Builders of CNC routers for aluminium sheet, plastics and hardwood want to buy the cross axis of their machine ready to bolt in, instead of designing and aligning it themselves. They need a heavy X-Z gantry module: a cross beam, a carriage, a covered Z slide and a water-cooled spindle for ER20 collets. It works daily in chips and dust. The head must not drop when power is cut. Grease points must be reachable with the covers on, and the maker must be able to rebuild the spindle with standard bearings.

The host's uprights stand 1,000 mm apart and take M10 screws into the beam's ends. The near one carries a BK15 fixed bearing unit and a 750 W servo (2.4 N m rated, 7.2 N m peak) with a 12 mm coupling. The far one is 11 mm thick, with a 40 mm bore and four M5 threads on a 50 mm circle. Buyers stock NEMA 34 motors for Z. The host supplies 48 V at 6 A, 24 V, an inverter output of 220 V, 8 A and 400 Hz, and water at 2 bar.

The maker is a machine shop with two fitters. It has no foundry, and 25,000 euros for tooling.

| Need | Target or limit |
|---|---|
| Yearly volume | 300 |
| Working travel X / Z | at least 650 / 170 mm |
| Depth, front to back | at most 520 mm |
| Mass | at most 60 kg |
| Cutting force, horizontal | 500 N |
| Extra load on Z beyond the head | 15 kg |
| Speed X / Z | 8 / 5 m/min |
| Spindle | 2.2 kW, 24,000 rpm |
| X end stops | hold the servo's peak |
| Making cost | at most 3,200 euros |

**Design reasoning**

**What the brief loads**

The worst cutting case is 500 N at the tool tip with Z fully down, 265 mm below the beam's mid-height. The worst fault is the X servo running into a stop. Through a 5 mm lead at 90 %, its peak gives 7.2 × 2π × 0.9 / 0.005 = 8.1 kN.

**Decisions**

1. **An extruded beam.** A welded steel box of 235 x 125 x 5 mm weighs 27.5 kg per metre. The 6063 extrusion of the same outside size is estimated at 14.5 kg. With the steel box the 47 kg module would reach 60 kg, and the thick pads that the box needs for its threads would take it past that. The extrusion brings cells, T-slots, screw ports and the screw's channel out of the die, so only the rail seats, the ends and a few holes are machined. At 300 a year and this cost aim, that beats milling a beam from plate.

2. **Both X rails on the front face, 155 mm apart.** On the top face, 125 mm of depth leaves about 105 mm between rails, and the tip hangs 382 mm below them: 500 × 382 / 105 = 1.8 kN of couple. On the front it is 500 × 265 / 155 = 0.86 kN. With the direct force, each lower size 20 block sees about 0.55 kN when this cut pushes toward the beam, and about 1.2 kN when it pushes along it, against a rating above 10 kN. One tapped steel strip behind each rail takes all 17 screws, so the fitters don't align loose nuts.

3. **A 20 x 5 rolled screw between the rails.** The host's bearing unit settles on a screw. 8 m/min needs 1,600 rpm. With a 17.2 mm root and about 1,015 mm between bearings, the usual formula for one fixed end gives 3,150 rpm critical, or 2,500 rpm at 80 %. A 16 mm screw with the same groove would be fast enough. But when the servo stalls at the far stop, about 845 mm of screw is in compression. With the nut counted as a hinge, 16 mm buckles near 8.7 kN, hardly above the 8.1 kN; 20 mm holds 25 kN. Rolled threads serve the cost aim. The far bearing floats, so the screw can grow, and it is sealed against the daily chips.

4. **A carriage that squares itself.** The 25 mm plate has grooves for the blocks. The upper groove rests by one flank on its two blocks, and two dowels square the Z base.

5. **Stops for 8 kN.** An arm under the carriage carries rubber buffers. Held by the friction of their screws alone, the arm and the X nut housing could shift within the screws' play when the drive stalls at a stop. So two 8 mm dowels tie the housing to the carriage plate, at 8,100 / (2 × 8 × 7.2) = 70 MPa. The arm's root has no room for dowels and sits in a close-fitting notch in the plate, 5 mm deep, at 8,100 / (14 × 5) = 116 MPa. The plate yields near 240 MPa. The thrust acts 77 mm from the notch's middle, so the outer screw takes 8.1 × 77 / 58 = 10.8 kN. A stainless M6 yields near 9 kN, so these two screws are class 12.9. Each stop block has a 10 mm dowel in the beam's skin, because T-slot screws alone hold only by friction. On 3.5 mm of skin it would press with 8,100 / (10 × 3.5) = 231 MPa and could mark the hole. The die leaves 7 mm there, which halves the pressure to 116 MPa, below the profile's yield of about 170 MPa. Switches trip 10 mm before the buffers touch. The 10 mm buffers need room to compress before anything reaches the uprights. With the far stop 10 mm further out, the cable shelf, foot plate and line bracket would be only 1 mm short of the beam's end; with the near one 4 mm further out, two grease nipples would be 6.6 mm short. As the stops stand, 11 and 10.6 mm are left.

6. **A fixed Z base under a fixed cover.** Bellows would need room for their folds at both ends of travel. A rigid cover needs none: L-shaped side blocks reach round its edges from the slider inside to the spindle plate outside. The base is 390 mm long. Less the 150 mm slider, two 10 mm buffers and 20 mm posts, that leaves 200 mm.

7. **Z drive.** The moving head, about 12 kg, plus 15 kg weighs 265 N; with 500 N more for plunging, 765 N. A NEMA 34 closed-loop stepper gives 2 N m at 1,000 rpm, so 2.3 kN at 5 m/min through a 16 x 5 screw. That screw runs back under load, so the motor has a power-off brake. At its full 6 A the motor would push 5 kN at stall, but the end-plate joints are estimated to stay shut only to 4.5 kN. So the manual sets its drive to 4.5 A, which leaves about 3.8 kN at stall and 1.7 kN at 5 m/min. At the tip, 225 mm below the slider's middle, 500 N puts 250 + 500 × 225 / 76 = 1.7 kN on the lower two size 15 blocks. Pushing along the beam, it loads each of them with about 1.3 kN, against a rating above 10 kN.

8. **End plates without dowels.** Bearing bores in two separate plates would need costly alignment. Instead the plates float 0.5 mm on their screws and are tightened with the slider at that end, so the ball nut centres them.

9. **A spindle with its motor built in.** A belt drive would need a second bearing housing and a belt at 24,000 rpm, in the chips. A two-pole motor reaches that speed, less a little slip, at 400 Hz and gives 2,200 / (2π × 400) = 0.875 N m. Two 7005 bearings sit at the nose and a spring-loaded 7002 at the top, all standard sizes. The front pair carries 500 × 259.5 / 164.5 = 0.79 kN. If the losses are a fifth of the output, 440 W goes into the water, which warms by about 4 K at 1.5 l/min. The water runs in a 5 mm deep ring between jacket and shell.

10. **A split clamp, trammed from outside.** The foot turns about one dowel within the play of its four M8 screws, and takes shims.

11. **Lines behind the beam.** Six lines share one energy chain of 75 mm radius. Laid on its side, the chain would need 173 mm behind the beam, and the depth would reach 526 mm. Bending upright it fits a tray, and the module is 456 mm deep. The lines end in keyed sockets and unions. The spindle's lines stand in a loop that takes up the Z travel, and end at a bracket on the slider. The short lead and two hoses from there to the spindle come in the module's box, because an axis sold ready to bolt in can't leave them to the installer. The lead is made up, and its earth is tested before packing.

**Making, at 300 a year**

- Beam, Z base, Z cover and clamp: 6063 from four dies, sawn, then machined on seats, ends, holes and the clamp's slit.
- Carriage, slider, side blocks, plates, nut housings, arm, stops, grips and junction box: milled 6061, since there is no foundry. Pockets have cutter radii.
- Spindle shaft, seats, shell, jacket, cap, nose cover, locknuts, X support and Z bearing housing: turned. The spindle's steel bearing and shrink seats are ground.
- Tray, shelf, foot plate, line bracket and dogs: laser-cut 2 mm sheet, bent where needed. The cable boom is cut from 12 mm plate.
- Lead guard in the spindle: sintered nylon, which needs no tool.
- Bought: rails, blocks, ball screws, bearings, motors, coupling, chain, sockets, switches, buffers and fasteners.

**Assembly and service**

1. Slide strips and T-nuts into the beam; fit and tape the rails; run the blocks on.
2. Lay in the X screw with its nut housing; fit far support, carriage with arm, dogs and stops.
3. Bolt on the Z base with rails and switches; lower in the Z screw, built on the bench; fit the slider.
4. Tighten the top plate with the slider up; fit motor and cover; tighten the bottom plate with the slider down.
5. Fit spindle plate and clamp. Balance the rotor, leak-test the spindle, clamp and tram it.
6. Fit junction box, boom, tray, chain and lines. Test the short lead's earth, and pack it with the two hoses.

Blocks are greased at angled nipples. The X nut has a pipe to the carriage's edge; the Z nut is reached through the bottom plate with the slider down.

**Verdicts**

| Need | Result |
|---|---|
| Volume 300 | the processes suit it; whether two fitters can build that many isn't shown until their hours per module are worked out |
| Travel | X: 726 mm between buffers and 706 mm between the switches; met if the screw's cover takes no more than 56 mm of it. Z met: 200 mm between buffers and 190 mm between the switches |
| Depth | met: 456 mm |
| Mass | 47 kg by estimate; to be weighed |
| Cutting force 500 N | guides and drives carry it; deflection at the tool to be tested |
| Extra 15 kg on Z | met: 765 N needed, 1.7 kN available |
| Speed | X met: 1,600 of 2,500 rpm. Z met: 5 m/min takes 1,000 rpm, where the motor gives 1.7 kN for the 765 N needed |
| Spindle 2.2 kW, 24,000 rpm | met by rating; temperature and balance to be tested |
| X stops | notch, dowels and skin stay below yield at 8.1 kN; to be tested, together with the host's BK15. That takes the same 8 kN, about twice what catalogues permit it: the buyer must be asked for a stronger unit or a servo limit of 3.5 N m, which is still open |
| Cost | not costed; extrusions, rolled screws and standard bearings serve it. Parts and hours have to be priced before release, and so do the four dies, against the 25,000 euros for tooling |
| Host interfaces, NEMA 34, ER20 | met: M10 threads in the beam's ends, 15 and 12 mm journals, 40 mm pilot with M5 holes on 50 mm, 73 mm motor pilot, M25 x 1.5 nose |
| Head held without power | to be tested; with the extra 15 kg the brake must hold 0.2 N m |
| Grease points, spindle rebuild | met, but the Z blocks' nipples are reached through a 15 mm gap and need a slim nozzle |
| Daily work in chips and dust | missed: the X screw has no cover of its own, and the 15 mm gaps beside the Z cover are open |

**Weak spots**

- The end-plate joints of the Z slide depend on the host's setting. With the drive left at 6 A, a stall can open them. Either the joints are redrawn to stay shut at 5 kN, or the buyer has to agree to lock the drive at 4.5 A; that is still open.
- The X screw is open and relies on the host's guard. For daily chips it needs its own cover. How that cover passes the nut housing, and how much room it takes at the ends, has to be worked out and may cost travel. The gaps beside the Z cover need brush strips that let the side blocks pass.

The model that follows doesn't have this cover or the brush strips yet, and that holds up its release.

design.py (build123d, millimetres) builds the pieces and their assembly, and ends with product, the parts list, where each made piece names the folder of its shop programs. Its other words: bodies: what moves as one, the first standing still; joins: how the copies of a body hold; joints: a tree, each at 0 in the pose drawn; stops: copies that meet at the end of a range; couples: gears, screws, belts and cables; cables: drawn only; order: each copy with the way it comes from, and how far; show: about six seconds of the product at work; stands: false if it is held, hung or bolted down; mounted: what a wall, door or bench holds; part_of: the larger machine; carries: the load of its use; yearly: how many are made in a year; spec: the ratings, loads, sizes and flows of such a product; drives: what moves each axis; tools: tool points with their payload; unit: two parts of one bought reducer or screw; tolerances: datums, sizes and fits that matter, by piece. Part 1 of 4:

FILE: design.py
"""X-Z gantry module of a CNC router: extruded beam, carriage, covered Z slide and water-cooled ER20 spindle.

The beam runs along y with its front toward -x, so the machine's X axis is y here. The host machine's uprights
close the beam's ends, hold the flanged support and carry the X motor with the fixed bearing; its guard keeps hands
from the open screw and the cutter. Screws and locknuts are set with threadlocker, but for the earth screws and those of the acrylic lid.
"""
from math import cos, dist, pi, radians, sin, tan

from build123d import *


# ---------------------------------------------------------------- screws and fits
PITCH = {2.5: 0.45, 3: 0.5, 4: 0.7, 5: 0.8, 6: 1, 8: 1.25, 10: 1.5}
TAP_DRILL = {2.5: 2.05, 3: 2.5, 4: 3.3, 5: 4.2, 6: 5, 8: 6.8, 10: 8.5}
CLEARANCE = {2.5: 2.9, 3: 3.4, 4: 4.5, 5: 5.5, 6: 6.6, 8: 9}
COUNTERBORE, COUNTERSINK = {3: 6.5, 4: 8, 5: 9.5, 6: 11}, 9  # the countersink takes an M4
CAP_HEAD = {3: (5.5, 2.5), 4: (7, 3), 5: (8.5, 4), 6: (10, 5), 8: (13, 6)}  # ISO 4762: head, key
LEAD_IN, PLAY, PRESS, DOWEL_IN = 0.5, 0.05, 0.02, 7
SHRINK = dict(jacket=0.08, shell=0.04, rotor=0.03, ring=0.05)  # interference of the spindle's shrink fits
REAR_FLOAT = 0.015  # in the rear bearing's bore; shrinking the seat in takes back 0.009, and the rest lets the ring slide
CAP_GAP = 0.4  # under a bearing cap's flange, so that its screws clamp the outer rings
DEPTH = dict(boom=15, grip=8, housing=14, arm=16, buffer=7, switch=7, end=15, dowel=8, pivot=6, key=5, cover=12, cap=7.5, side=13, bracket=10, pinch=14, spindle=9.5,
             earth=7, socket=6.5, fitting=8.5, lid=8, grease=6)  # of blind threads and pin holes
UP, DOWN = (Align.CENTER, Align.CENTER, Align.MIN), (Align.CENTER, Align.CENTER, Align.MAX)


def grid(first, second):
    return [(a, b) for a in first for b in second]


def both(size, about=0):
    return about - size, about + size


def circle(diameter, angles):
    return [(diameter / 2 * cos(radians(a)), diameter / 2 * sin(radians(a))) for a in angles]


def row(count, pitch, about=0):
    return [about + (k - (count - 1) / 2) * pitch for k in range(count)]


SQUARE, DIAGONAL = (0, 90, 180, 270), (45, 135, 225, 315)

# ---------------------------------------------------------------- beam: x from its front, y from its near end, z from mid-height
BEAM_L, BEAM_H, BEAM_D, BEAM_LEVEL = 1000, 235, 125, 192
BEAM_TOP, WALL, SKIN, PIN_SKIN, CELL_R = BEAM_H / 2, 3, 3.5, 7, 1.5  # the skin is thicker where the stops' dowels go in
LIP_X, LIP_Z, BROW_Z, BEAD_Z = 3, (38, 53), 101.5, 109.5
RECESS_X, WEB_X, CHANNEL_KNEE_X, CHANNEL_FLOOR_Z = 22.5, (43.5, 47), 30, 24
TOP_REAR_X, CHAMFER_Z, CHAMFER_FOOT = 84.5, 106.5, (115.5, 74)
RIB_Z, SLANT_RIB_Z, REAR_CELL_X = (64.5, 67.5), (20, 34.5), 109.5
PORT_D, PORT_THREAD, PORT_DEPTH = 8.5, 10, 25
PORTS = [(30, 109.5), (19.5, 45.5), (117.5, 65)]
SLOT_OPEN, SLOT_LIP = 8.2, 3.5
TOP_SLOTS, TOP_SLOT_W = [(14.5, 12), (72.5, 10.5)], 16.5  # place and depth
REAR_SLOT_Z, REAR_SLOT_W, REAR_SLOT_DEPTH = 47.5, 20, 12.5
MARK_X, MARK_Z, MARK = 52, 45.5, 0.8  # V grooves along the top, bottom and lips
RAIL_Z, RAIL_SEAT_X, SEAT_STOCK = 77.5, 25.5, 0.5
NUT_SLOT_X, NUT_SLOT_W, NUT_SLOT_TIP = (30.5, 38), 20, 7
STRIP_SIZE, STRIP_SINK = (6, 18, 976), 7  # one tapped strip takes all screws of a rail

# ---------------------------------------------------------------- guides: HGR20 with HGH20CA blocks, HGR15 with HGH15CA
X_GUIDE = dict(w=20, h=17.5, screw=5, bore=(6, 9.5, 8.5), block=(44, 30, 77.5), steel=50.5, skirt=4.6, holes=(32, 36), thread=6, nipple=(6, 0.75), tape=0.3)
Z_GUIDE = dict(w=15, h=15, screw=4, bore=(4.5, 7.5, 5.3), block=(34, 28, 61.4), steel=39.4, skirt=4.3, holes=(26, 26), thread=5, nipple=(4, 0.7))
RAIL_PITCH, RAIL_PLAY, NIPPLE_DROP, TAPE_W = 60, 0.1, 5, 15
X_RAIL_L, Z_RAIL_L = 996, 386
X_RAIL_HOLES, Z_RAIL_HOLES = row(17, RAIL_PITCH), row(7, RAIL_PITCH)
X_BLOCK_Y, Z_BLOCK_Z, Z_RAIL_Y = 50, 38, 42

# ---------------------------------------------------------------- ball screws: SFU2005 and SFU1605, the X screw's ends are those for a BK15 and an FF15 support
LEAD, BALL_GROOVE = 5, (3.6, 1.2, 1.4)  # mouth, floor, depth
X_NUT = dict(d=20, body=36, length=51, flange=58, flats=44, circle=47, screw=6, port=(49, 112.5), nipple=6)
Z_NUT = dict(d=16, body=28, length=42, flange=48, flats=40, circle=38, screw=5, port=(41, 67.5), nipple=4)
NUT_FLANGE_T, NUT_ANGLES, NUT_FLOAT = 10, (45, 90, 135, 225, 270, 315), 0.2
GREASE_PIPE, GREASE_HOLE, NIPPLE_STUD = (8, 60), 8, 5  # from the X nut to the carriage's far edge; under the Z nut's nipple
X_SCREW_X, X_THREAD, X_JOURNAL, X_STUB_D = 18, (10, 1005), 15, 12
X_LOCK_THREAD, X_STUB_END, X_LOCKNUT_Y = (-30, -14), -50, -24  # the nut has its full thread on a BK15's 30 of bearings and collars
SUPPORT_Y, SUPPORT_W, SUPPORT_D, SUPPORT_PILOT, SUPPORT_T = 1003, 52, 63, (40, 8), 17  # FF15
SUPPORT_HOLES, SUPPORT_SINK = circle(50, DIAGONAL), 5.5
B6000, B6002, B7001, B7002, B7005 = (10, 26, 8), (15, 32, 9), (12, 28, 8), (15, 32, 9), (25, 47, 12)
CIRCLIP_T, CIRCLIP_GROOVE = 1, {10: 9.6, 15: 14.3}  # DIN 471
SUPPORT_OUTER = [(SUPPORT_PILOT[0] - PLAY, 0, LEAD_IN), (SUPPORT_PILOT[0] - PLAY, SUPPORT_PILOT[1]), (SUPPORT_D, SUPPORT_PILOT[1], LEAD_IN), (SUPPORT_D, SUPPORT_T, LEAD_IN)]
SUPPORT_INNER = [(B6002[1], 0, LEAD_IN), (B6002[1], SUPPORT_T, LEAD_IN)]
X_LOCKNUT = dict(thread=15, pitch=1, d=19.5, length=10, flats=18, collar=4)  # it clamps the host's fixed bearings

# ---------------------------------------------------------------- carriage: x and z as the beam's, y from its middle
X_POSE, X_ENDS = 310, (114, 160)  # at its stops the carriage, with nipples and cables, stays between the beam's ends, even with the buffers flat
BLOCK_TOP_X = RAIL_SEAT_X - X_GUIDE["block"][1]
CARRIAGE_W, CARRIAGE_Z, CARRIAGE_X, BASE_SEAT_X, GROOVE_PLAY, BASE_PLAY = 180, (-135, 130), (-27, -2), -24, 0.2, 1
X_BLOCK_SCREWS = [(y + a, z + b) for y, z in grid(both(X_BLOCK_Y), both(RAIL_Z)) for b, a in grid(*(both(s / 2) for s in X_GUIDE["holes"]))]
X_BLOCK_SINK, X_HOUSING_SINK, ARM_SINK, BASE_SINK = 8.5, 6.5, 6.5, 6.5
X_HOUSING_L, X_HOUSING_H, X_HOUSING_BACK, X_HOUSING_CHAMFER = 40, 62, 22, 8
X_HOUSING_SCREWS = grid(both(12), both(25))
X_HOUSING_PINS, X_HOUSING_DOWEL, X_HOUSING_PIN_IN, X_HOUSING_SLOT = grid([0], both(24)), (8, 18), 10, 9  # dowels take the drive's thrust; their slots leave the housing free in height
BASE_SCREWS, BASE_DOWELS = grid(both(55), (-108, -40, 40, 110)), [(-18, -100), (-18, 100)]
BASE_DOWEL_SLOT = (*BASE_DOWELS[1], 6 + PRESS, 8, (6 + PRESS) / 2)  # takes up the spacing of the two dowels
WIRE_WAY_W, WIRE_WAY_DEPTH, WIRE_SLOT_Z = 8, 5, (-130, -111)  # for the X switch leads

# striker arm, stops and dogs under the beam
ARM_T, ARM_W, ARM_KNEE_X, ARM_NOSE_W, ARM_END_X, ARM_POCKET = 14, 64, 56, 24, 85, (38, 52)
ARM_NOTCH = 5  # the arm's root is let into the carriage plate, which takes the drive's thrust
ARM_ROOT_X = CARRIAGE_X[1] - ARM_NOTCH
ARM_Z = CARRIAGE_Z[0] + ARM_T / 2
ARM_SCREWS = [(y, ARM_Z) for y in both(26)]
SWITCH_SIZE, SWITCH_HOLES, SWITCH_SINK = (28, 12, 8), (-9, 1), 3.2
X_SWITCHES = [(35, y) for y in both(12)]
BUFFER_D, BUFFER_H, BUFFER_STUD, POST_H = 15, 10, 6, 20
STOP_X, STOP_SIZE, STOP_SCREWS, STOP_SINK = TOP_SLOTS[1][0], (25, 56, 18), [(0, y) for y in both(19)], 9
STOP_PIN, STOP_DOWEL, STOP_PIN_IN, STOP_EAR = (-18.5, 0), (10, 24), 8, 9  # a dowel in the beam's skin takes the drive's thrust
STOP_REACH = ARM_NOSE_W / 2 + BUFFER_H + STOP_SIZE[1] / 2
STOP_Y = (X_ENDS[0] - STOP_REACH, BEAM_L - X_ENDS[1] + STOP_REACH)
DOG_T, DOG_TONGUE_X, DOG_REACH, DOG_R, DOG_PIN_HOLE = 2, (-38, -22), STOP_SIZE[1] / 2 + 20, 2, 10.5

# ---------------------------------------------------------------- Z slide: x and y from its screw, z as the beam's
Z_SCREW_X = -67
BASE_W, BASE_Z, BASE_BACK, BASE_FLOOR, BASE_FRONT, BASE_WALL = 150, (-125, 265), BASE_SEAT_X - Z_SCREW_X, 31, 15, 14
Z_RAIL_SEAT, Z_PAD_X, Z_PAD_Y, BASE_MID = 29, 27.5, (32.5, 48.5), sum(BASE_Z) / 2  # each rail lies against its pad's shoulder
SIDE_SLOT_X, SIDE_SLOT = 25, (4.2, 1.5, 7.5, 4.5)  # opening, lip, width, depth
Z_RAIL_SCREWS = grid(both(Z_RAIL_Y), [BASE_MID + z for z in Z_RAIL_HOLES])
END_T, END_LIP, END_REBATE_X, END_REBATE_Y, END_SINK = 12, 2, 0.3, 70, 5.5
END_SCREWS = [*grid([36.5], (*both(22), *both(68))), *grid([20], both(66))]  # in the base's floor and in its walls
END_HOLE = 6  # each end plate floats on its screws, and is tightened where the ball nut holds it with the slider at that end
END_FLOAT = (END_HOLE - 5) / 2
END_BACK = {1: BASE_BACK, -1: BASE_BACK - END_FLOAT}  # the bottom plate ends short of the carriage, so that it can float backward too
BUFFER_SPOTS, Z_SWITCH_Z, BASE_SLOT = grid([-13], both(Z_RAIL_Y)), (-77, 123), (18, 190, 18, 18)
LEAD_GROOVE_Y, LEAD_GROOVE = 11.5, 3.2  # holds a switch lead in the base's floor
COVER_T, COVER_FRONT, COVER_BOW, COVER_CORNER, COVER_CUT_X, COVER_GAP = 2, -43, 6.5, 4, -35.5, 0.35
COVER_R = ((BASE_W / 2) ** 2 + COVER_BOW**2) / (2 * COVER_BOW)
COVER_SHORT = 0.5  # at each sawn end, so that the cover passes under the motor's flange
COVER_PORTS, COVER_PORT_D, COVER_STALK, MILL_R = grid([-23], both(66)), 7.5, 3, 3.5
MOTOR_W, MOTOR_L, MOTOR_FLANGE, MOTOR_FLUTE, MOTOR_PILOT, MOTOR_SHAFT = 86, 150, 10, 26, (73, 2), (14, 32)  # NEMA 34
MOTOR_SCREWS, MOTOR_Z, MOTOR_SEAT = grid(both(34.8), both(34.8)), BASE_Z[1] + END_T, (MOTOR_PILOT[0] + PLAY, MOTOR_PILOT[1] + 0.2)
MOTOR_OUTLET, MOTOR_ROTOR = (40, 18, 100, 136), (48, 14, 84)

# fixed end of the Z screw
Z_THREAD, Z_JOURNAL, Z_STUB_D, Z_LOCK_THREAD, Z_STUB_END = (-126, 174), 12, 10, (201, 217), 232
Z_COLLAR, Z_SEAL = (16, 6), (16, 22, 3)
Z_BEARING_Z = Z_THREAD[1] + Z_COLLAR[1]
Z_BEARING_TOP = Z_BEARING_Z + 2 * B7001[2]
Z_LOCKNUT, SET_SCREW, KEY_HOLE = (19, 8), (3, 4), 5  # flats and height; its set screw, and the hole in the housing that reaches it
SET_SCREW_Z = Z_BEARING_TOP + Z_COLLAR[1] + Z_LOCKNUT[1] / 2
STOOL_D, STOOL_BORE, STOOL_FLANGE, STOOL_PILOT, STOOL_Z, RING_CLEAR, COLLAR_CLEAR = 40, 34, (60, 8), (38, 3), Z_BEARING_Z - 2 + CAP_GAP, 24, 18
STOOL_WINDOW, STOOL_SCREWS, STOOL_SINK, Z_CAP_SCREWS = (238.5, 28, 33, 4.5), circle(50, DIAGONAL), 7.5, circle(34, DIAGONAL)
STOOL_OUTER = [(STOOL_D, STOOL_Z, LEAD_IN), (STOOL_D, BASE_Z[1] - STOOL_FLANGE[1]), (STOOL_FLANGE[0], BASE_Z[1] - STOOL_FLANGE[1], LEAD_IN),
               (STOOL_FLANGE[0], BASE_Z[1], LEAD_IN), (STOOL_PILOT[0] - PLAY, BASE_Z[1]), (STOOL_PILOT[0] - PLAY, BASE_Z[1] + STOOL_PILOT[1], LEAD_IN)]
STOOL_INNER = [(B7001[1], STOOL_Z, LEAD_IN), (B7001[1], Z_BEARING_TOP), (Z_SEAL[1], Z_BEARING_TOP, LEAD_IN), (Z_SEAL[1], Z_BEARING_TOP + 4),
               (COLLAR_CLEAR, Z_BEARING_TOP + 4), (COLLAR_CLEAR, Z_BEARING_TOP + 5), (STOOL_BORE, Z_BEARING_TOP + 5), (STOOL_BORE, BASE_Z[1] + STOOL_PILOT[1], LEAD_IN)]
Z_CAP_T = STOOL_Z - CAP_GAP - Z_THREAD[1]
Z_CAP_OUTER = [(STOOL_D, 0, LEAD_IN), (STOOL_D, Z_CAP_T), (B7001[1] - 2 * PLAY, Z_CAP_T), (B7001[1] - 2 * PLAY, Z_COLLAR[1], 0.3)]
Z_CAP_INNER = [(COLLAR_CLEAR, 0), (COLLAR_CLEAR, 1), (Z_SEAL[1], 1), (Z_SEAL[1], 1 + Z_SEAL[2], 0.3), (RING_CLEAR, 1 + Z_SEAL[2]), (RING_CLEAR, Z_COLLAR[1])]
Z_COLLAR_OUTER = [(Z_COLLAR[0], 0, 0.3), (Z_COLLAR[0], Z_COLLAR[1], 0.3)]
Z_COLLAR_INNER = [(Z_JOURNAL + PLAY, 0, 0.3), (Z_JOURNAL + PLAY, Z_COLLAR[1], 0.3)]
COUPLING_D, HUB_L, JAW_GAP, HUB_SCREW = 30, 11, 13, (4, 10.5)  # size 14 jaw coupling

# ---------------------------------------------------------------- slider and head: x and y from the Z screw, z from the slider's middle
SLIDER_POSE, SLIDER_L = 33, 150
SLIDER_BACK = Z_RAIL_SEAT - Z_GUIDE["block"][1]
SLIDER_FRONT, SLIDER_W, WING_W, WING_X, CHANNEL_W, CHANNEL_X = -31, 122, 144, -12, 49, -21
Z_BLOCK_SCREWS = [(y + a, z + b) for y, z in grid(both(Z_RAIL_Y), both(Z_BLOCK_Z)) for a, b in grid(*(both(s / 2) for s in Z_GUIDE["holes"]))]
Z_BLOCK_SINK, Z_HOUSING_SINK = 6, 5.2
WING_BACK, Z_BLOCK_EDGE = SLIDER_BACK + 1.5, Z_RAIL_Y + Z_GUIDE["block"][0] / 2
Z_BLOCK_SEAT = (-Z_BLOCK_EDGE, Z_BLOCK_EDGE + 0.5)  # the near blocks lie against its shoulder, which squares the slider
Z_HOUSING_Z, Z_HOUSING_L, Z_HOUSING_W, Z_HOUSING_BACK = -20, 40, 48, 20  # at the top stop it is further from the bearing cap's screws than a buffer is high
Z_HOUSING_SCREWS = grid(both(19.5), both(12))
WING_Y, WING_SCREW_Z, WING_DOWEL_Z = 66, row(4, 42), both(42)
HEAD_W, SIDE_BACK, SIDE_FOOT_Y, SIDE_INNER_Y = 184, 11, 60, 77
PLATE_X, PLATE_H, PLATE_RELIEF, PLATE_SINK = (-62, -42), 200, (94, 6), 6
PLATE_SCREW_Y = 83
PLATE_SCREWS, PLATE_DOWELS = grid(both(PLATE_SCREW_Y), row(3, 60)), [(side * PLATE_SCREW_Y, side * 30) for side in (-1, 1)]
DOWEL_SLOT = (*PLATE_DOWELS[1], 7, 5 + PRESS, (5 + PRESS) / 2)  # takes up the side blocks' spacing
CLAMP_H, CLAMP_W, CLAMP_R, CLAMP_STEP_X, CLAMP_FOOT = 80, 106, 48.5, -25.5, (144, 12)
CLAMP_Z = SLIDER_L / 2 - PLATE_H + CLAMP_H / 2
CLAMP_SCREWS = grid(both(62.5), both(25))
CLAMP_DOWELS = [(0, 0)]  # the spindle is trammed about this dowel, within the play of the foot's screws, and by shims under the foot
PINCH_SCREWS, PINCH_SINK, SLIT = grid([46], row(3, 25)), 7, 2
SPINDLE_X, SPINDLE_Z, SPINDLE_TURN, COLLET_NUT_TURN = -112.5, -145, 10, 20
Z_RANGE = (BASE_Z[0] + BUFFER_H + SLIDER_L / 2 - SLIDER_POSE, BASE_Z[1] - POST_H - BUFFER_H - SLIDER_L / 2 - SLIDER_POSE)
X_RANGE = (X_ENDS[0] - X_POSE, BEAM_L - X_ENDS[1] - X_POSE)

# ---------------------------------------------------------------- spindle: z from the lower end of its body
SPINDLE_D, SPINDLE_L, SEAM_Z, CAP_BOSS, NOSE_D, NOSE_T = 80, 213, 186, (44, 40, 2.5), 68, 8.5
SHELL_L = SEAM_Z - 0.2  # a little short, so that the cap seats on the jacket
SHELL_BORE, SHELL_LIP, JACKET_D, JACKET_Z, JACKET_FOOT_BORE = 75, (77, 3), 74.9, 32, 53
WATER_D, WATER_Z, RING_Z, RING_GROOVE, WATER_BORE, BAFFLE_W = 65, (58, 162), (51, 168), (71.8, 2.65), 4, 6
STATOR, STATOR_Z, WINDING, ROTOR, ROTOR_Z = (30, 56), (62, 152), (34, 50, 11), (18, 29.4), (56, 158)
FRONT_BEARING_Z, REAR_BEARING_Z, REAR_SEAT_D, REAR_SEAT_Z, WAVE_H = 3, 175, 58, (166, 183.5), 2
FRONT_SHOULDER_Z, REAR_BEARING_TOP = FRONT_BEARING_Z + 2 * B7005[2], REAR_BEARING_Z + B7002[2]
CAP_ROOM, SOCKET_HOLE, SOCKET_RING_SEAT, LEAD_HOLE, SLEEVE_BORE = (48, 204), 14, (17.6, 1.15), ((-20.5, 0), 6), 4.5
EARTH_SCREW, LUG_T, LUG_REACH, LUG_H = (0, 20.5), 0.8, 6, 5
CAP_EARTH_ANGLE, CAP_LUG_BARREL, LUG_BARREL_Z = 45, (3.5, 7.5), 1.7
CAP_EARTH_SCREW, CAP_DOWEL, CAP_DOWEL_SIZE, CAP_DOWEL_HOLE = circle(35, [CAP_EARTH_ANGLE]), circle(67, [180]), (3, 8), 3.2  # the dowel clocks the water ports
GUARD_D, GUARD_WALL, GUARD_CLEAR, GUARD_EAR, GUARD_SCREWS = 29, 1.5, 1, (47.5, 7, 3), circle(41, (45, 225))
CAP_SCREWS, CAP_SINK, WATER_PORTS, FITTING_THREAD, PORT_RING_SEAT = circle(67, DIAGONAL), 5, circle(66, both(23)), (8, 1, 7), (6.3, 0.75)
SEAT_SCREWS, SEAT_SINK, NOSE_SCREWS, NOSE_SINK = circle(64, SQUARE), 10, circle(57, DIAGONAL), 4.5
SOCKET_W, SOCKET_T, SOCKET_BARREL, SOCKET_SCREWS = 24, 2.5, (18, 12.5), grid(both(9), both(9))
SOCKET_PINS, SOCKET_TAIL = circle(8, DIAGONAL), 6
ER_THREAD, ER_MOUTH, ER_TAPER, SHAFT_NOSE_Z, NECK_D, NECK_Z, NECK_FLATS = (25, 1.5), 20, 8, -48, 22.5, (-24, -8), 19  # ER20, DIN 6499
COLLET_NUT_D, COLLET_NUT_Z, COLLET_NUT_HEX, COLLET_L, CUTTER_D, CUTTER_Z = 34, (-57, -35), (30, 8), 31.5, 5, (-80, -30)
SLINGER_HUB, SLINGER_D, SLINGER_T, SLINGER_GAP, SPANNER_HOLES, SPANNER_HOLE = 32, 44, 4.5, 0.3, circle(35, (0, 180)), (4, 3)  # the front locknut
SLINGER_L = FRONT_BEARING_Z + NOSE_T
REAR_LOCKNUT = dict(thread=15, pitch=1, d=22, length=6, flats=20, collar=3.5)  # left hand
SHAFT_TOP, SHAFT_COLLAR, TOOL_ROOM = 191, (30, 40), (13.5, 34)  # the taper runs out in a bore that takes the collet's end and a 13 shank
TAPER_L = (ER_MOUTH - TOOL_ROOM[0]) / (2 * tan(radians(ER_TAPER)))
BALANCE_D, BALANCE_H, BALANCE_BORE = 29, 6, ROTOR[0] + SHRINK["rotor"] - SHRINK["ring"]  # reamed; brass grows more than the shaft, so it sits tighter than the rotor
JOURNALS, JOURNAL_LIMIT = [[size[0] / 2, 0, z + size[2] / 2] for size, z in ((B7005, FRONT_BEARING_Z), (B7002, REAR_BEARING_Z))], 0.003  # plus or minus, for P4 bearings
ROTOR_SEAT = (ROTOR_Z[0] - BALANCE_H, ROTOR_Z[1] + BALANCE_H)
SHAFT_RELIEFS = [(NECK_D, *NECK_Z), (NECK_D, FRONT_BEARING_Z - 2.5, FRONT_BEARING_Z + 0.65), (13.4, *both(1, REAR_BEARING_TOP))]
SHAFT_OUTER = [(ER_THREAD[0], SHAFT_NOSE_Z, 1), (B7005[0], FRONT_SHOULDER_Z), (SHAFT_COLLAR[0], FRONT_SHOULDER_Z, 0.3), (SHAFT_COLLAR[0], SHAFT_COLLAR[1], LEAD_IN),
               (22, SHAFT_COLLAR[1]), (22, ROTOR_SEAT[0], 0.3), (ROTOR[0] + SHRINK["rotor"], ROTOR_SEAT[0]), (ROTOR[0] + SHRINK["rotor"], ROTOR_SEAT[1]), (17.5, ROTOR_SEAT[1] + 1),
               (17.5, REAR_BEARING_Z, 0.2), (B7002[0], REAR_BEARING_Z), (B7002[0], SHAFT_TOP, 0.8)]
SHAFT_INNER = [(ER_MOUTH, SHAFT_NOSE_Z), (TOOL_ROOM[0], SHAFT_NOSE_Z + TAPER_L), (TOOL_ROOM[0], SHAFT_NOSE_Z + TOOL_ROOM[1]), (0, SHAFT_NOSE_Z + TOOL_ROOM[1]), (0, SHAFT_TOP)]
BALANCE_OUTER, BALANCE_INNER = ([(d, 0, 0.3), (d, BALANCE_H, 0.3)] for d in (BALANCE_D, BALANCE_BORE))
SLINGER_OUTER = [(SLINGER_HUB, 0, 0.3), (SLINGER_HUB, SLINGER_L - SLINGER_T), (SLINGER_D, SLINGER_L - SLINGER_T, 0.3), (SLINGER_D, SLINGER_L, 0.3)]
SHELL_OUTER = [(SPINDLE_D, 0, LEAD_IN), (SPINDLE_D, SHELL_L, 0.3)]
SHELL_INNER = [(SHELL_LIP[0], 0), (SHELL_LIP[0], SHELL_LIP[1]), (SHELL_BORE, SHELL_LIP[1], 0.3), (SHELL_BORE, SHELL_L, 0.8)]
JACKET_OUTER = [(JACKET_D, JACKET_Z, LEAD_IN), (JACKET_D, SEAM_Z, LEAD_IN)]
JACKET_INNER = [(JACKET_FOOT_BORE, JACKET_Z, LEAD_IN), (JACKET_FOOT_BORE, STATOR_Z[0]), (STATOR[1] - SHRINK["jacket"], STATOR_Z[0]), (STATOR[1] - SHRINK["jacket"], REAR_SEAT_Z[0], 0.3),
                (REAR_SEAT_D, REAR_SEAT_Z[0]), (REAR_SEAT_D, SEAM_Z, 0.3)]
JACKET_GROOVES = [(WATER_D, *WATER_Z), *((RING_GROOVE[0], *both(RING_GROOVE[1] / 2, z)) for z in RING_Z)]
BAFFLE_X, BAFFLE_L, BAFFLE_PLAY, WATER_BORE_L = 30.9, WATER_Z[1] - WATER_Z[0] + 2, 0.3, SEAM_Z - WATER_Z[1] + 3  # the glued baffle stays under the shell's bore
FRONT_SEAT_OUTER = [(SHELL_LIP[0] - 2 * PLAY, 0, 0.3), (SHELL_LIP[0] - 2 * PLAY, SHELL_LIP[1]), (SHELL_BORE + SHRINK["shell"], SHELL_LIP[1]), (SHELL_BORE + SHRINK["shell"], JACKET_Z, LEAD_IN),
                    (JACKET_FOOT_BORE - PLAY, JACKET_Z), (JACKET_FOOT_BORE - PLAY, JACKET_Z + 5, LEAD_IN)]
FRONT_SEAT_INNER = [(B7005[1], 0, LEAD_IN), (B7005[1], FRONT_SHOULDER_Z), (41, FRONT_SHOULDER_Z), (41, JACKET_Z + 5, LEAD_IN)]
NOSE_OUTER = [(NOSE_D, -NOSE_T, LEAD_IN), (NOSE_D, -CAP_GAP), (B7005[1] - 2 * PLAY, -CAP_GAP), (B7005[1] - 2 * PLAY, FRONT_BEARING_Z, LEAD_IN)]
NOSE_RECESS, NOSE_BORE = (SLINGER_D + 2 * SLINGER_GAP, SLINGER_T + SLINGER_GAP - NOSE_T), SLINGER_HUB + 2 * SLINGER_GAP
NOSE_INNER = [(NOSE_RECESS[0], -NOSE_T, 0.3), NOSE_RECESS, (NOSE_BORE, NOSE_RECESS[1], 0.3), (NOSE_BORE, 1, 0.3), (41, 1), (41, FRONT_BEARING_Z)]
REAR_SEAT_OUTER = [(REAR_SEAT_D + SHRINK["jacket"], REAR_SEAT_Z[0], 0.3), (REAR_SEAT_D + SHRINK["jacket"], REAR_SEAT_Z[1], LEAD_IN)]
REAR_SEAT_INNER = [(26, REAR_SEAT_Z[0], LEAD_IN), (26, REAR_BEARING_Z - WAVE_H), (B7002[1] + REAR_FLOAT, REAR_BEARING_Z - WAVE_H), (B7002[1] + REAR_FLOAT, REAR_SEAT_Z[1], LEAD_IN)]
CAP_TOP = SPINDLE_L + CAP_BOSS[2]
CAP_OUTER = [(REAR_SEAT_D - 2 * PLAY, REAR_BEARING_TOP, LEAD_IN), (REAR_SEAT_D - 2 * PLAY, SEAM_Z), (SPINDLE_D, SEAM_Z, 0.3), (SPINDLE_D, SPINDLE_L, LEAD_IN),
             (CAP_BOSS[0], SPINDLE_L), (CAP_BOSS[1], CAP_TOP)]
CAP_INNER = [(CAP_ROOM[0], REAR_BEARING_TOP, LEAD_IN), (CAP_ROOM[0], CAP_ROOM[1]), (SOCKET_HOLE, CAP_ROOM[1], 1), (SOCKET_HOLE, CAP_TOP - SOCKET_RING_SEAT[1]),
             (SOCKET_RING_SEAT[0], CAP_TOP - SOCKET_RING_SEAT[1]), (SOCKET_RING_SEAT[0], CAP_TOP)]

# ---------------------------------------------------------------- wiring, behind the Z slide and the beam
BOX_AT, BOX_SIZE, BOX_WALLS, BOX_FLOOR, BOX_R, LID_T = (25, 222), (90, 84, 26), (4, 6), 3, 8, 3  # box: x across, y up, z from its back
LID_SCREWS, BOX_SCREWS, BOX_SLOT = grid(both(40.5), both(37.5)), [(-32, -24), (30, 30)], (-7, -27, 18, 16)
GLAND_Z, GLAND_THREAD, LOWER_GLANDS, UPPER_GLANDS = 12.5, (12, 1.5), (-25, 24), (15,)
BOARD_SIZE, BOARD_Y, BOARD_Z, BOARD_HOLES = (76, 36, 1.6), 7, 7, grid(both(33), (0, 12))
LEDGE_X, LEDGE_Y = 28, (3, 23)
BOARD_PLUGS, BRAKE_PLUG, PLUG_Z = {"X min": -31, "X max": -20, "Z min": -9, "Z max": 2, "Cabinet": LOWER_GLANDS[1]}, UPPER_GLANDS[0], 5.5  # along the lower and the upper edge; height of their leads
SPINDLE_LINES, Z_CABLES, LANE_PITCH = (8, 8, 8), (7, 6, 6), 10  # spindle cable, water in and water out; motor, encoder and signal cable
LINE_D, SWITCH_LEAD, BRAKE_LEAD, SPINDLE_LEAD, CABLE_BEND = (*SPINDLE_LINES, *Z_CABLES), 3, 4, 1.8, 3.3  # diameters, and the bends' radius in diameters
GRIP_W, GRIP_H, GRIP_LAND, GRIP_SINK, GRIP_SQUEEZE, CLINCH_HOLE = 12, 12, 5.5, 4, 0.6, 5.4
SHEET_T, SOCKET_HOLE_D, PANEL_THREAD, PANEL_TAIL = 2, 12.3, 12, 14  # of tray and brackets, and the M12 sockets and unions in them

# energy chain 17 x 63 behind the beam, with all six lines side by side
CHAIN_X, CHAIN_W, CHAIN_H, CHAIN_CHEEK, CHAIN_FLOOR, CHAIN_R, CHAIN_PITCH, CHAIN_LINKS = 183, 74, 23, 5.5, 3, 75, 30.5, 22
CHAIN_END_L, CHAIN_SCREWS, CHAIN_GRIP_Y = 22, [(x, 14) for x in both(22)], 50  # from an end's pivot
LANES, CHAIN_Y = row(len(LINE_D), LANE_PITCH, CHAIN_X), 22  # the moving end's pivot, on the carriage
CHAIN_FIXED_Y = (X_ENDS[0] + BEAM_L - X_ENDS[1]) / 2 + CHAIN_Y
CHAIN_BEND_Y = (CHAIN_FIXED_Y + X_POSE + CHAIN_Y + pi * CHAIN_R - CHAIN_LINKS * CHAIN_PITCH) / 2
TRAY_Y, TRAY_Z, TRAY_END_X, TRAY_LEG, TRAY_RIM, TRAY_WALL, TRAY_TAB_X, SOCKET_PITCH = (95, 640), -95, 228, 59, 20, 57, both(37, CHAIN_X), 24
TRAY_SCREWS = [(y, -REAR_SLOT_Z) for y in row(3, 230, sum(TRAY_Y) / 2)]
TRAY_SOCKETS = [(CHAIN_X + column * SOCKET_PITCH, TRAY_Z + 20 + tier * SOCKET_PITCH) for column, tier in ((-1, 1), (-1, 0), (0, 0), (0, 1), (1, 0), (1, 1))]  # in the lanes' order, with the water below
CHAIN_SEATS = (TRAY_Z + SHEET_T, TRAY_Z + SHEET_T + 2 * CHAIN_R)

# boom with its shelf over the beam and its foot plate under the chain's moving end
BOOM_Y, BOOM_ROOT, BOOM_BRIDGE, BOOM_NECK, BOOM_LEG, BOOM_END, BOOM_R = (CARRIAGE_W / 2, 102), (-5, 95), (122, 135), (88, 95), (128.5, 138.5), 225, 4
BOOM_FOOT, BOOM_SCREWS, GRIP_Y = (CHAIN_SEATS[1] - SHEET_T - 10, CHAIN_SEATS[1] - SHEET_T), grid([-13.5], (102, 121)), sum(BOOM_Y) / 2
TOP_LANES, CROSSING_Y, WIRING_END_Y = row(len(Z_CABLES), LANE_PITCH, BASE_SEAT_X + GLAND_Z + LANE_PITCH)[::-1], (133, 139.5, 145.5), 149
SHELF_END_X, SHELF_SCREWS, FOOT_X, FOOT_SCREWS = 80, grid((45, 70), [GRIP_Y]), (BOOM_LEG[1] + 3, BOOM_END), grid((148, 218), [GRIP_Y])

# the spindle's lines stand in a loop between a mast on the shelf and a bracket on the far side block
LOOP_Y, LOOP_TOP, MAST_X, MAST_ROOT_Y, MAST_HEAD_Z, MAST_HEAD_W = 117.5, 268, 84, 128, (148, 162), 47
BRACKET_Y, BRACKET_Z, BRACKET_REACH, BRACKET_GRIP_Z, BRACKET_SCREWS, OUTLET_PITCH = (78, WIRING_END_Y), (-12, 70), 26, 62, grid([84.5], (20, 50)), 21
BRACKET_SOCKETS = [(y, 16) for y in row(len(SPINDLE_LINES), OUTLET_PITCH, LOOP_Y)]  # along the beam, and behind the side block


# ================================================================ helpers
def seats(normal, level, spots):
    """Places on the face at `level` that looks along `normal`; a spot holds the other two of x, y, z."""
    k = "XYZ".index(normal[1])
    way = [float(normal[0] + "1") * (i == k) for i in range(3)]
    return [Plane(origin=(*spot[:k], level, *spot[k:]), z_dir=way).location for spot in spots]


def on(normal, level, spots):
    return Locations(*seats(normal, level, spots))


def bore(diameter, depth):
    Cylinder(diameter / 2, depth, align=DOWN, mode=Mode.SUBTRACT)


def seat(diameter, depth):
    """A fitted bore with its lead-in."""
    bore(diameter, depth)
    Cone(diameter / 2, diameter / 2 + LEAD_IN, LEAD_IN, align=DOWN, mode=Mode.SUBTRACT)


def tapped(size, depth):
    """A blind thread, drilled three pitches deeper."""
    bore(size, depth)
    bore(TAP_DRILL[size], depth + 3 * PITCH[size])


def sunk(size, depth, through):
    """A clearance hole with a counterbore for a cap screw."""
    bore(CLEARANCE[size], through)
    bore(COUNTERBORE[size], depth)


def block(x, y, z, mode=Mode.ADD):
    """A box between two values of each coordinate."""
    with Locations((min(x), min(y), min(z))):
        Box(abs(x[1] - x[0]), abs(y[1] - y[0]), abs(z[1] - z[0]), align=Align.MIN, mode=mode)


def outline(points):
    """A face through corners (u, v), or (u, v, radius) where they are rounded."""
    if sum(a[0] * b[1] - a[1] * b[0] for a, b in zip(points, [*points[1:], points[0]])) < 0:
        points = points[::-1]
    with BuildSketch() as shape:
        Polygon(*(p[:2] for p in points), align=None)
        for p in points:
            if len(p) > 2:
                fillet(shape.vertices().sort_by_distance((*p[:2], 0))[0], p[2])
    return shape.sketch


def mirrored(half):
    """Corners on one side of the u axis, followed by their mirror images."""
    return [*half, *((u, -v, *r) for u, v, *r in half[::-1])]


def chamfered(outer, inner):
    """The points (diameter, z) of a turned piece's outside and inside; a corner's third number is its chamfer."""
    inner = inner or [(0, outer[0][1]), (0, outer[-1][1])]
    ring = [(d / 2, z, *c) for d, z, *c in (*outer, *inner[::-1])]
    corners = []
    for before, (r, z, *c), after in zip([ring[-1], *ring], ring, [*ring[1:], ring[0]]):
        shares = [(p, c[0] / dist(p[:2], (r, z))) for p in (before, after)] if c else [(after, 0)]
        corners.append([(2 * (r + (p[0] - r) * s), z + (p[1] - z) * s) for p, s in shares])
    return sum(corners[: len(outer)], []), sum(corners[len(outer) :], [])[::-1]


def half_section(outer, inner=()):
    """The sketch that a turned piece is revolved from."""
    outside, inside = chamfered(outer, inner)
    return Plane.XZ * outline([(d / 2, z) for d, z in (*outside, *inside[::-1])])


def groove(diameter, z0, z1, outside):
    revolve(half_section([(outside + 1, z0), (outside + 1, z1)], [(diameter, z0), (diameter, z1)]), Axis.Z, mode=Mode.SUBTRACT)


def hexagon(flats, z0, z1, mode=Mode.ADD):
    with BuildSketch() as shape:
        RegularPolygon(flats / 2, 6, major_radius=False)
    extrude(Pos(0, 0, z0) * shape.sketch, z1 - z0, mode=mode)


# ================================================================ beam and X axis
def t_slot(width, depth):
    """Corners of a T-slot that opens toward -u."""
    straight = SLOT_LIP + 3
    return mirrored([(-1, SLOT_OPEN / 2), (SLOT_LIP, SLOT_OPEN / 2, 0.5), (SLOT_LIP, width / 2, 0.5), (straight, width / 2, 1), (depth, width / 2 - 0.85 * (depth - straight), 1)])


def beam_section(stock=0):
    """The extruded section; `stock` is what the die leaves on the rail seats."""
    front_cell, (web_front, web_back), seat_w = RECESS_X + SKIN, WEB_X, X_GUIDE["w"] + RAIL_PLAY - 2 * stock
    rear_corner = (BEAM_D, PORTS[2][1] + 6, 6)
    with BuildSketch() as section:
        add(outline([(web_front, 0), (web_front, CHANNEL_FLOOR_Z, 1), (CHANNEL_KNEE_X, LIP_Z[0], 1), (LIP_X, LIP_Z[0], 0.5), (LIP_X, LIP_Z[1], 0.5), (RECESS_X, LIP_Z[1], 0.5),
                     (RECESS_X, BROW_Z, 0.5), (LIP_X, BROW_Z, 0.5), (LIP_X, BEAD_Z, 0.5), (0, BEAD_Z, 0.5), (0, BEAM_TOP, 1.5), (TOP_REAR_X, BEAM_TOP, 1),
                     (TOP_REAR_X, CHAMFER_Z, 2), (*CHAMFER_FOOT, 3), rear_corner, (BEAM_D, 0)]))
        cells = [
            [(front_cell, RAIL_Z + 13, CELL_R), (web_front, RAIL_Z + 13, CELL_R), (web_front, BEAM_TOP - SKIN, CELL_R), (37, BEAM_TOP - SKIN, CELL_R), (37, 108, 1),
             (33, 108), (31.5, 106.5), (31.5, BROW_Z + 0.5, 1), (front_cell, BROW_Z + 0.5, CELL_R)],
            [(front_cell, RIB_Z[0], CELL_R), (web_front, RIB_Z[0], CELL_R), (web_front, 31.5, 1), (40.5, 31.5, 1), (31.5, 41, 2), (22, 44), (22, 47.5), (front_cell, 50, 1)],
            [(web_back, RIB_Z[1], CELL_R), (REAR_CELL_X + 0.5, RIB_Z[1], CELL_R), (113, 72, CELL_R), (82.5, 104, 2), (66.5, 104, 2), (60, BEAM_TOP - PIN_SKIN, CELL_R),
             (web_back, BEAM_TOP - PIN_SKIN, CELL_R)],
            [(web_back, RIB_Z[0], CELL_R), (116, RIB_Z[0]), (116, 61.5), (REAR_CELL_X, 55, 2), (REAR_CELL_X, SLANT_RIB_Z[1] + WALL, CELL_R), (web_back, SLANT_RIB_Z[0] + WALL, CELL_R)],
            [(web_back, -1), (web_back, SLANT_RIB_Z[0], CELL_R), (REAR_CELL_X, SLANT_RIB_Z[1], 5), (BEAM_D - SKIN, SLANT_RIB_Z[1], 3), (BEAM_D - SKIN, -1)],
        ]
        add([outline(cell) for cell in cells], mode=Mode.SUBTRACT)
        with Locations(*PORTS):
            Circle(PORT_D / 2, mode=Mode.SUBTRACT)
        # T-slots
        for x, depth in TOP_SLOTS:
            add(Pos(x, BEAM_TOP) * Rot(0, 0, -90) * outline(t_slot(TOP_SLOT_W, depth)), mode=Mode.SUBTRACT)
        add(Pos(BEAM_D, REAR_SLOT_Z) * Rot(0, 0, 180) * outline(t_slot(REAR_SLOT_W, REAR_SLOT_DEPTH)), mode=Mode.SUBTRACT)
        # rail seat, and the cross-shaped slot for the rail's nuts
        with Locations((0, RAIL_Z)):
            add(outline(mirrored([(RECESS_X - 1, seat_w / 2), (RAIL_SEAT_X - stock, seat_w / 2), (RAIL_SEAT_X - stock, SLOT_OPEN / 2), (NUT_SLOT_X[0], SLOT_OPEN / 2, 0.5),
                                  (NUT_SLOT_X[0], NUT_SLOT_W / 2, 1), (NUT_SLOT_X[1], NUT_SLOT_W / 2, 1), (NUT_SLOT_X[1], NUT_SLOT_TIP / 2, 0.5),
                                  (web_front, NUT_SLOT_TIP / 2, 3)])), mode=Mode.SUBTRACT)
        with Locations((MARK_X, BEAM_TOP), (LIP_X, MARK_Z)):
            RegularPolygon(MARK, 4, mode=Mode.SUBTRACT)
        mirror(about=Plane.XZ)
    return section.sketch


BEAM_PORTS = [(x, side * z) for x, z in PORTS for side in (1, -1)]
BEAM_PINS = grid([STOP_X + STOP_PIN[0]], STOP_Y)


def make_beam():
    with BuildPart() as beam:
        extrude(Plane.XZ * beam_section(), BEAM_L, dir=(0, 1, 0))
        with Locations(*seats("-Y", 0, BEAM_PORTS), *seats("+Y", BEAM_L, BEAM_PORTS)):  # for the host's uprights
            bore(PORT_THREAD, PORT_DEPTH)
        with on("-Z", -BEAM_TOP, BEAM_PINS):
            bore(STOP_DOWEL[0] + PRESS, STOP_PIN_IN)
    return beam.part


def rail_section(guide, grow=0):
    """u is the height over the seat; the waist and the flanks above it are the ball tracks."""
    w, h = guide["w"] / 2, guide["h"]
    return outline(mirrored([(0, w + grow), (0.2 * h, w + grow), (0.5 * h, 0.55 * w + grow, 0.15 * h), (0.82 * h + grow, 1.03 * w + grow, 0.8), (h + grow, 0.76 * w + grow)]))


def make_rail(guide, length, holes):
    """Along z, with its seat on x = 0 and its top toward +x."""
    through, head, depth = guide["bore"]
    with BuildPart() as rail:
        extrude(rail_section(guide), length / 2, both=True)
        with on("+X", guide["h"], grid([0], holes)):
            bore(through, guide["h"])
            bore(head, depth)
    return rail.part


STRIP_FACE = RAIL_SEAT_X - NUT_SLOT_X[0]


def make_nut_strip():
    """In its rail's coordinates; the countersinks lead the screws in."""
    thickness, width, length = STRIP_SIZE
    with BuildPart() as strip:
        block((STRIP_FACE - thickness, STRIP_FACE), both(width / 2), both(length / 2))
        with on("+X", STRIP_FACE, grid([0], X_RAIL_HOLES)):
            CounterSinkHole(X_GUIDE["screw"] / 2, STRIP_SINK / 2, thickness, 90)
    return strip.part


def make_rail_tape():
    """It shuts the rail's screw holes, so that the blocks' wipers run on a plain top."""
    with BuildPart() as tape:
        block((X_GUIDE["h"], X_GUIDE["h"] + X_GUIDE["tape"]), both(TAPE_W / 2), both(X_RAIL_L / 2))
    return tape.part


def make_guide_block(guide):
    """In its rail's coordinates: steel body, two end caps with wipers and their screws, and the grease port."""
    (w, h, length), skirt = guide["block"], guide["skirt"]
    with BuildPart() as body:
        block((skirt, h), both(w / 2), both(guide["steel"] / 2))
        block((skirt, h - 0.5), both(w / 2 - 0.5), both(length / 2))
        with Locations(*(place for z, way in zip(both(length / 2), ("-Z", "+Z")) for place in seats(way, z, grid([h / 2], both(w / 2 - 3.2))))):
            Cone(2.2, 1.5, 1.2, align=UP)
        extrude(rail_section(guide, PLAY), length, both=True, mode=Mode.SUBTRACT)
        if "tape" in guide:
            block((guide["h"], guide["h"] + guide["tape"] + 2 * PLAY), both(TAPE_W / 2 + 4 * PLAY), both(length), Mode.SUBTRACT)
        with on("+X", h, grid(*(both(s / 2) for s in guide["holes"]))):
            bore(guide["screw"], guide["thread"])
        with on("+Z", length / 2, [(h - NIPPLE_DROP, 0)]):
            bore(guide["nipple"][0], DEPTH["grease"])
    return body.part


def make_nipple(thread):
    """An angled grease nipple; its head leans toward +y."""
    scale = thread / 6
    with BuildPart() as nipple:
        Cylinder(thread / 2, NIPPLE_STUD, align=DOWN)
        hexagon(8 * scale, 0, 3 * scale)
        Cylinder(3 * scale, 8 * scale, align=UP)
        with Locations((0, 0, 8 * scale)):
            Sphere(3.6 * scale)
            with Locations(Rot(-67.5, 0, 0)):
                Cylinder(2.2 * scale, 9 * scale, align=UP)
                with Locations((0, 0, 4 * scale)):
                    Cylinder(3.3 * scale, 1.5 * scale, align=UP)
                with Locations((0, 0, 9.5 * scale)):
                    Sphere(3 * scale)
    return nipple.part


def make_funnel_nipple():
    """DIN 3405, for a needle nozzle."""
    with BuildPart() as nipple:
        Cylinder(Z_NUT["nipple"] / 2, NIPPLE_STUD, align=DOWN)
        hexagon(5, 0, 3)
        with on("+Z", 3, [(0, 0)]):
            Cone(0.6, 2, 1.5, align=DOWN, mode=Mode.SUBTRACT)
    return nipple.part


def make_grease_pipe():
    (d, length), size = GREASE_PIPE, X_NUT["nipple"]
    with BuildPart() as pipe:
        revolve(half_section([(size, -NIPPLE_STUD, LEAD_IN), (size, 0), (d, 0), (d, length)]), Axis.Z)
        hexagon(d + 1, length - d, length)
        with on("+Z", length, [(0, 0)]):
            bore(size, DEPTH["grease"])
            bore(2, length + NIPPLE_STUD)
    return pipe.part

def make_slot_nut(width, length, height, thread, neck):
    """It bears on the slot's lips at z = 0, with the screw from +z."""
    with BuildPart() as nut:
        section = mirrored([(0, width / 2), (-2.5, width / 2), (-height, width / 2 - (height - 2.5))])
        extrude(Plane(origin=(0, 0, 0), x_dir=(0, 0, 1), z_dir=(1, 0, 0)) * outline(section), length / 2, both=True)
        Box(length, SLOT_OPEN - 0.3, neck, align=UP)
        Hole(thread / 2)
    return nut.part


def ball_track(diameter, z0, z1):
    mouth, floor, depth = BALL_GROOVE
    turn = [(0, -mouth), (depth, -floor), (depth, floor), (0, mouth)]
    return [(diameter, z0), *((diameter - 2 * cut, z + LEAD / 2 + along / 2) for z in range(z0, z1, LEAD) for cut, along in turn), (diameter, z1)]


def floating_end(bearing, shoulder, way):
    """Corners of the journal for a floating bearing and its circlip, from the shoulder outward."""
    d, _, width = bearing
    steps = [(d, 0), (d, width), (CIRCLIP_GROOVE[d], width), (CIRCLIP_GROOVE[d], width + CIRCLIP_T + 0.1), (d, width + CIRCLIP_T + 0.1), (d, width + 3, LEAD_IN)]
    return [(size, shoulder + way * z, *c) for size, z, *c in steps][::way]


def make_x_screw():
    driven = [(X_STUB_D, X_STUB_END, LEAD_IN), (X_STUB_D, X_LOCK_THREAD[0]), (X_JOURNAL, X_LOCK_THREAD[0], 0.8), (X_JOURNAL, X_THREAD[0])]
    with BuildPart() as screw:
        revolve(half_section([*driven, *ball_track(X_NUT["d"], *X_THREAD), *floating_end(B6002, X_THREAD[1], 1)]), Axis.Z)
    return screw.part


def make_z_screw():
    driven = [(Z_JOURNAL, Z_THREAD[1]), (Z_JOURNAL, Z_LOCK_THREAD[1], 0.8), (Z_STUB_D, Z_LOCK_THREAD[1]), (Z_STUB_D, Z_STUB_END, LEAD_IN)]
    with BuildPart() as screw:
        revolve(half_section([*floating_end(B6000, Z_THREAD[0], -1), *ball_track(Z_NUT["d"], *Z_THREAD), *driven]), Axis.Z)
    return screw.part


def nut_holes(nut):
    return circle(nut["circle"], NUT_ANGLES)


def nut_port(nut):
    diameter, angle = nut["port"]
    return circle(diameter, [angle])


def make_ball_nut(nut):
    """DIN 69051 form B; the flange bears on z = 0 and the body points to +z."""
    with BuildPart() as body:
        revolve(half_section([(nut["flange"], -NUT_FLANGE_T, LEAD_IN), (nut["flange"], 0), (nut["body"] - PLAY, 0), (nut["body"] - PLAY, nut["length"] - NUT_FLANGE_T, 1)],
                             [(nut["d"] + 2 * PLAY, -NUT_FLANGE_T), (nut["d"] + 2 * PLAY, nut["length"] - NUT_FLANGE_T)]), Axis.Z)
        Box(nut["flats"], 2 * nut["flange"], 2 * nut["length"], mode=Mode.INTERSECT)
        with on("+Z", 0, nut_holes(nut)):
            bore(CLEARANCE[nut["screw"]], NUT_FLANGE_T)
        with on("-Z", -NUT_FLANGE_T, nut_port(nut)):  # grease port
            bore(nut["nipple"], DEPTH["grease"])
    return body.part


def bearing_sizes(size):
    d, outside, width = size
    return (d + outside) / 4, 0.15 * (outside - d), width / 2


def make_inner_ring(size):
    pitch_r, ball_r, middle = bearing_sizes(size)
    land = 2 * pitch_r - 1.2 * ball_r
    with BuildPart() as ring:
        revolve(half_section([(land, 0), (land, size[2])], [(size[0], 0, 0.3), (size[0], size[2], 0.3)]), Axis.Z)
        with Locations((0, 0, middle)):
            Torus(pitch_r, ball_r + PLAY / 2, mode=Mode.SUBTRACT)
    return ring.part


def make_outer_ring(size, balls=10, sealed=False):
    """With its balls, and its seals if it has any."""
    pitch_r, ball_r, middle = bearing_sizes(size)
    land = 2 * pitch_r + 1.2 * ball_r
    with BuildPart() as ring:
        revolve(half_section([(size[1], 0, 0.3), (size[1], size[2], 0.3)], [(land, 0), (land, size[2])]), Axis.Z)
        with Locations(Pos(0, 0, middle) * Rot(0, 0, 180 / balls)), PolarLocations(pitch_r, balls), Locations(Rot(0, 90, 0)):
            Sphere(ball_r)
        if sealed:
            for z0, z1 in (both(0.3, 0.6), both(0.3, size[2] - 0.6)):
                revolve(half_section([(land, z0), (land, z1)], [(land - 2.3 * ball_r, z0), (land - 2.3 * ball_r, z1)]), Axis.Z)
    return ring.part


def make_circlip(shaft):
    with BuildPart() as clip:
        with BuildSketch():
            Circle(shaft / 2 + 1.9)
            Circle(CIRCLIP_GROOVE[shaft] / 2, mode=Mode.SUBTRACT)
            Rectangle(shaft, 1.5, align=(Align.MIN, Align.CENTER), mode=Mode.SUBTRACT)
        extrude(amount=CIRCLIP_T)
    return clip.part


def make_x_support():
    with BuildPart() as support:
        revolve(half_section(SUPPORT_OUTER, SUPPORT_INNER), Axis.Z)
        Box(SUPPORT_W, SUPPORT_W, SUPPORT_T, align=UP, mode=Mode.INTERSECT)
        with on("+Z", SUPPORT_T, SUPPORT_HOLES):
            sunk(5, SUPPORT_SINK, SUPPORT_T - SUPPORT_PILOT[1])
    return support.part


def locknut_outer(nut):
    return [(nut["d"], 0, 0.3), (nut["d"], nut["length"], 0.3)]


def make_locknut(nut):
    with BuildPart() as ring:
        revolve(half_section(locknut_outer(nut), [(nut["thread"], 0), (nut["thread"], nut["length"])]), Axis.Z)
        for side in (1, -1):  # spanner flats
            block((side * nut["flats"] / 2, side * nut["d"]), both(nut["d"]), (nut["collar"], nut["length"]), Mode.SUBTRACT)
    return ring.part


def make_x_locknut():
    return make_locknut(X_LOCKNUT)


# ================================================================ carriage
# the upper groove's upper flank rests on its blocks, which squares the carriage
CARRIAGE_GROOVES = [*((z, X_GUIDE["block"][0] + GROOVE_PLAY) for z in (-RAIL_Z, RAIL_Z - GROOVE_PLAY / 2)), (0, X_HOUSING_H + GROOVE_PLAY)]


def make_carriage():
    thickness = CARRIAGE_X[1] - BASE_SEAT_X
    with BuildPart() as plate:
        block(CARRIAGE_X, both(CARRIAGE_W / 2), CARRIAGE_Z)
        block((CARRIAGE_X[0], BASE_SEAT_X), both((BASE_W + BASE_PLAY) / 2), CARRIAGE_Z, Mode.SUBTRACT)
        for z, width in CARRIAGE_GROOVES:  # they locate the blocks and the nut housing
            block((BLOCK_TOP_X, CARRIAGE_X[1]), both(CARRIAGE_W / 2), both(width / 2, z), Mode.SUBTRACT)
        with BuildSketch(Plane.YZ.offset(BLOCK_TOP_X)):  # for the nut housing's dowels
            with Locations(*X_HOUSING_PINS):
                SlotOverall(X_HOUSING_DOWEL[0] + 2, X_HOUSING_DOWEL[0] + PRESS, rotation=90)
        extrude(amount=-X_HOUSING_SLOT, mode=Mode.SUBTRACT)
        # the arm's notch, whose cutter radii lie above the arm
        extrude(Plane.YZ.offset(CARRIAGE_X[1]) * outline(slot_outline(0, CARRIAGE_Z[0], ARM_W + PLAY, 2 * (ARM_T + 4))), -ARM_NOTCH, mode=Mode.SUBTRACT)
        block((BASE_SEAT_X, BASE_SEAT_X + WIRE_WAY_DEPTH), both(WIRE_WAY_W / 2), (WIRE_SLOT_Z[1] - WIRE_WAY_W / 2, CARRIAGE_Z[1]), Mode.SUBTRACT)
        with BuildSketch(Plane.YZ.offset(BASE_SEAT_X)):
            with Locations((0, sum(WIRE_SLOT_Z) / 2)):
                SlotOverall(WIRE_SLOT_Z[1] - WIRE_SLOT_Z[0], WIRE_WAY_W, rotation=90)
        extrude(amount=thickness, mode=Mode.SUBTRACT)
        for spots, size, depth in ((X_BLOCK_SCREWS, 5, X_BLOCK_SINK), (X_HOUSING_SCREWS, 6, X_HOUSING_SINK), (ARM_SCREWS, 6, ARM_SINK)):
            with on("-X", BASE_SEAT_X, spots):
                sunk(size, depth, thickness)
        with on("-X", BASE_SEAT_X, BASE_SCREWS):
            bore(6, thickness)
        with on("-X", BASE_SEAT_X, BASE_DOWELS):
            bore(6 - PRESS, thickness)
        with on("+Y", CARRIAGE_W / 2, BOOM_SCREWS):
            tapped(6, DEPTH["boom"])
    return plate.part


X_HOUSING_FRONT, X_HOUSING_FOOT = BLOCK_TOP_X - X_SCREW_X, [(z, y) for y, z in X_HOUSING_SCREWS]
X_HOUSING_OUTLINE = mirrored([(X_HOUSING_FRONT, X_HOUSING_H / 2), (X_HOUSING_BACK - X_HOUSING_CHAMFER, X_HOUSING_H / 2), (X_HOUSING_BACK, X_HOUSING_H / 2 - X_HOUSING_CHAMFER)])
Z_HOUSING_OUTLINE = mirrored([(CHANNEL_X, Z_HOUSING_W / 2), (Z_HOUSING_BACK, Z_HOUSING_W / 2, 4)])


def make_nut_housing(corners, length, nut, screws, pins=()):
    """Along z about the screw; the nut's flange lies on the lower face, and the foot looks toward -x."""
    size = nut["screw"]
    with BuildPart() as housing:
        extrude(outline(corners), length / 2, both=True)
        with on("-Z", -length / 2, [(0, 0)]):
            seat(nut["body"] + NUT_FLOAT, length)
        with on("-Z", -length / 2, nut_holes(nut)):
            tapped(size, DEPTH["housing"])
        if pins:
            with on("-X", corners[0][0], pins):
                bore(X_HOUSING_DOWEL[0] - PRESS, X_HOUSING_PIN_IN)
        with on("-X", corners[0][0], screws):
            tapped(size, DEPTH["housing"])
    return housing.part


def make_x_nut_housing():
    return make_nut_housing(X_HOUSING_OUTLINE, X_HOUSING_L, X_NUT, X_HOUSING_FOOT, [(z, y) for y, z in X_HOUSING_PINS])


def make_z_nut_housing():
    return make_nut_housing(Z_HOUSING_OUTLINE, Z_HOUSING_L, Z_NUT, Z_HOUSING_SCREWS)


ARM_OUTLINE = mirrored([(ARM_ROOT_X, ARM_W / 2), (ARM_KNEE_X, ARM_W / 2, 4), (ARM_KNEE_X, ARM_NOSE_W / 2, 6.5), (ARM_END_X, ARM_NOSE_W / 2, 2)])
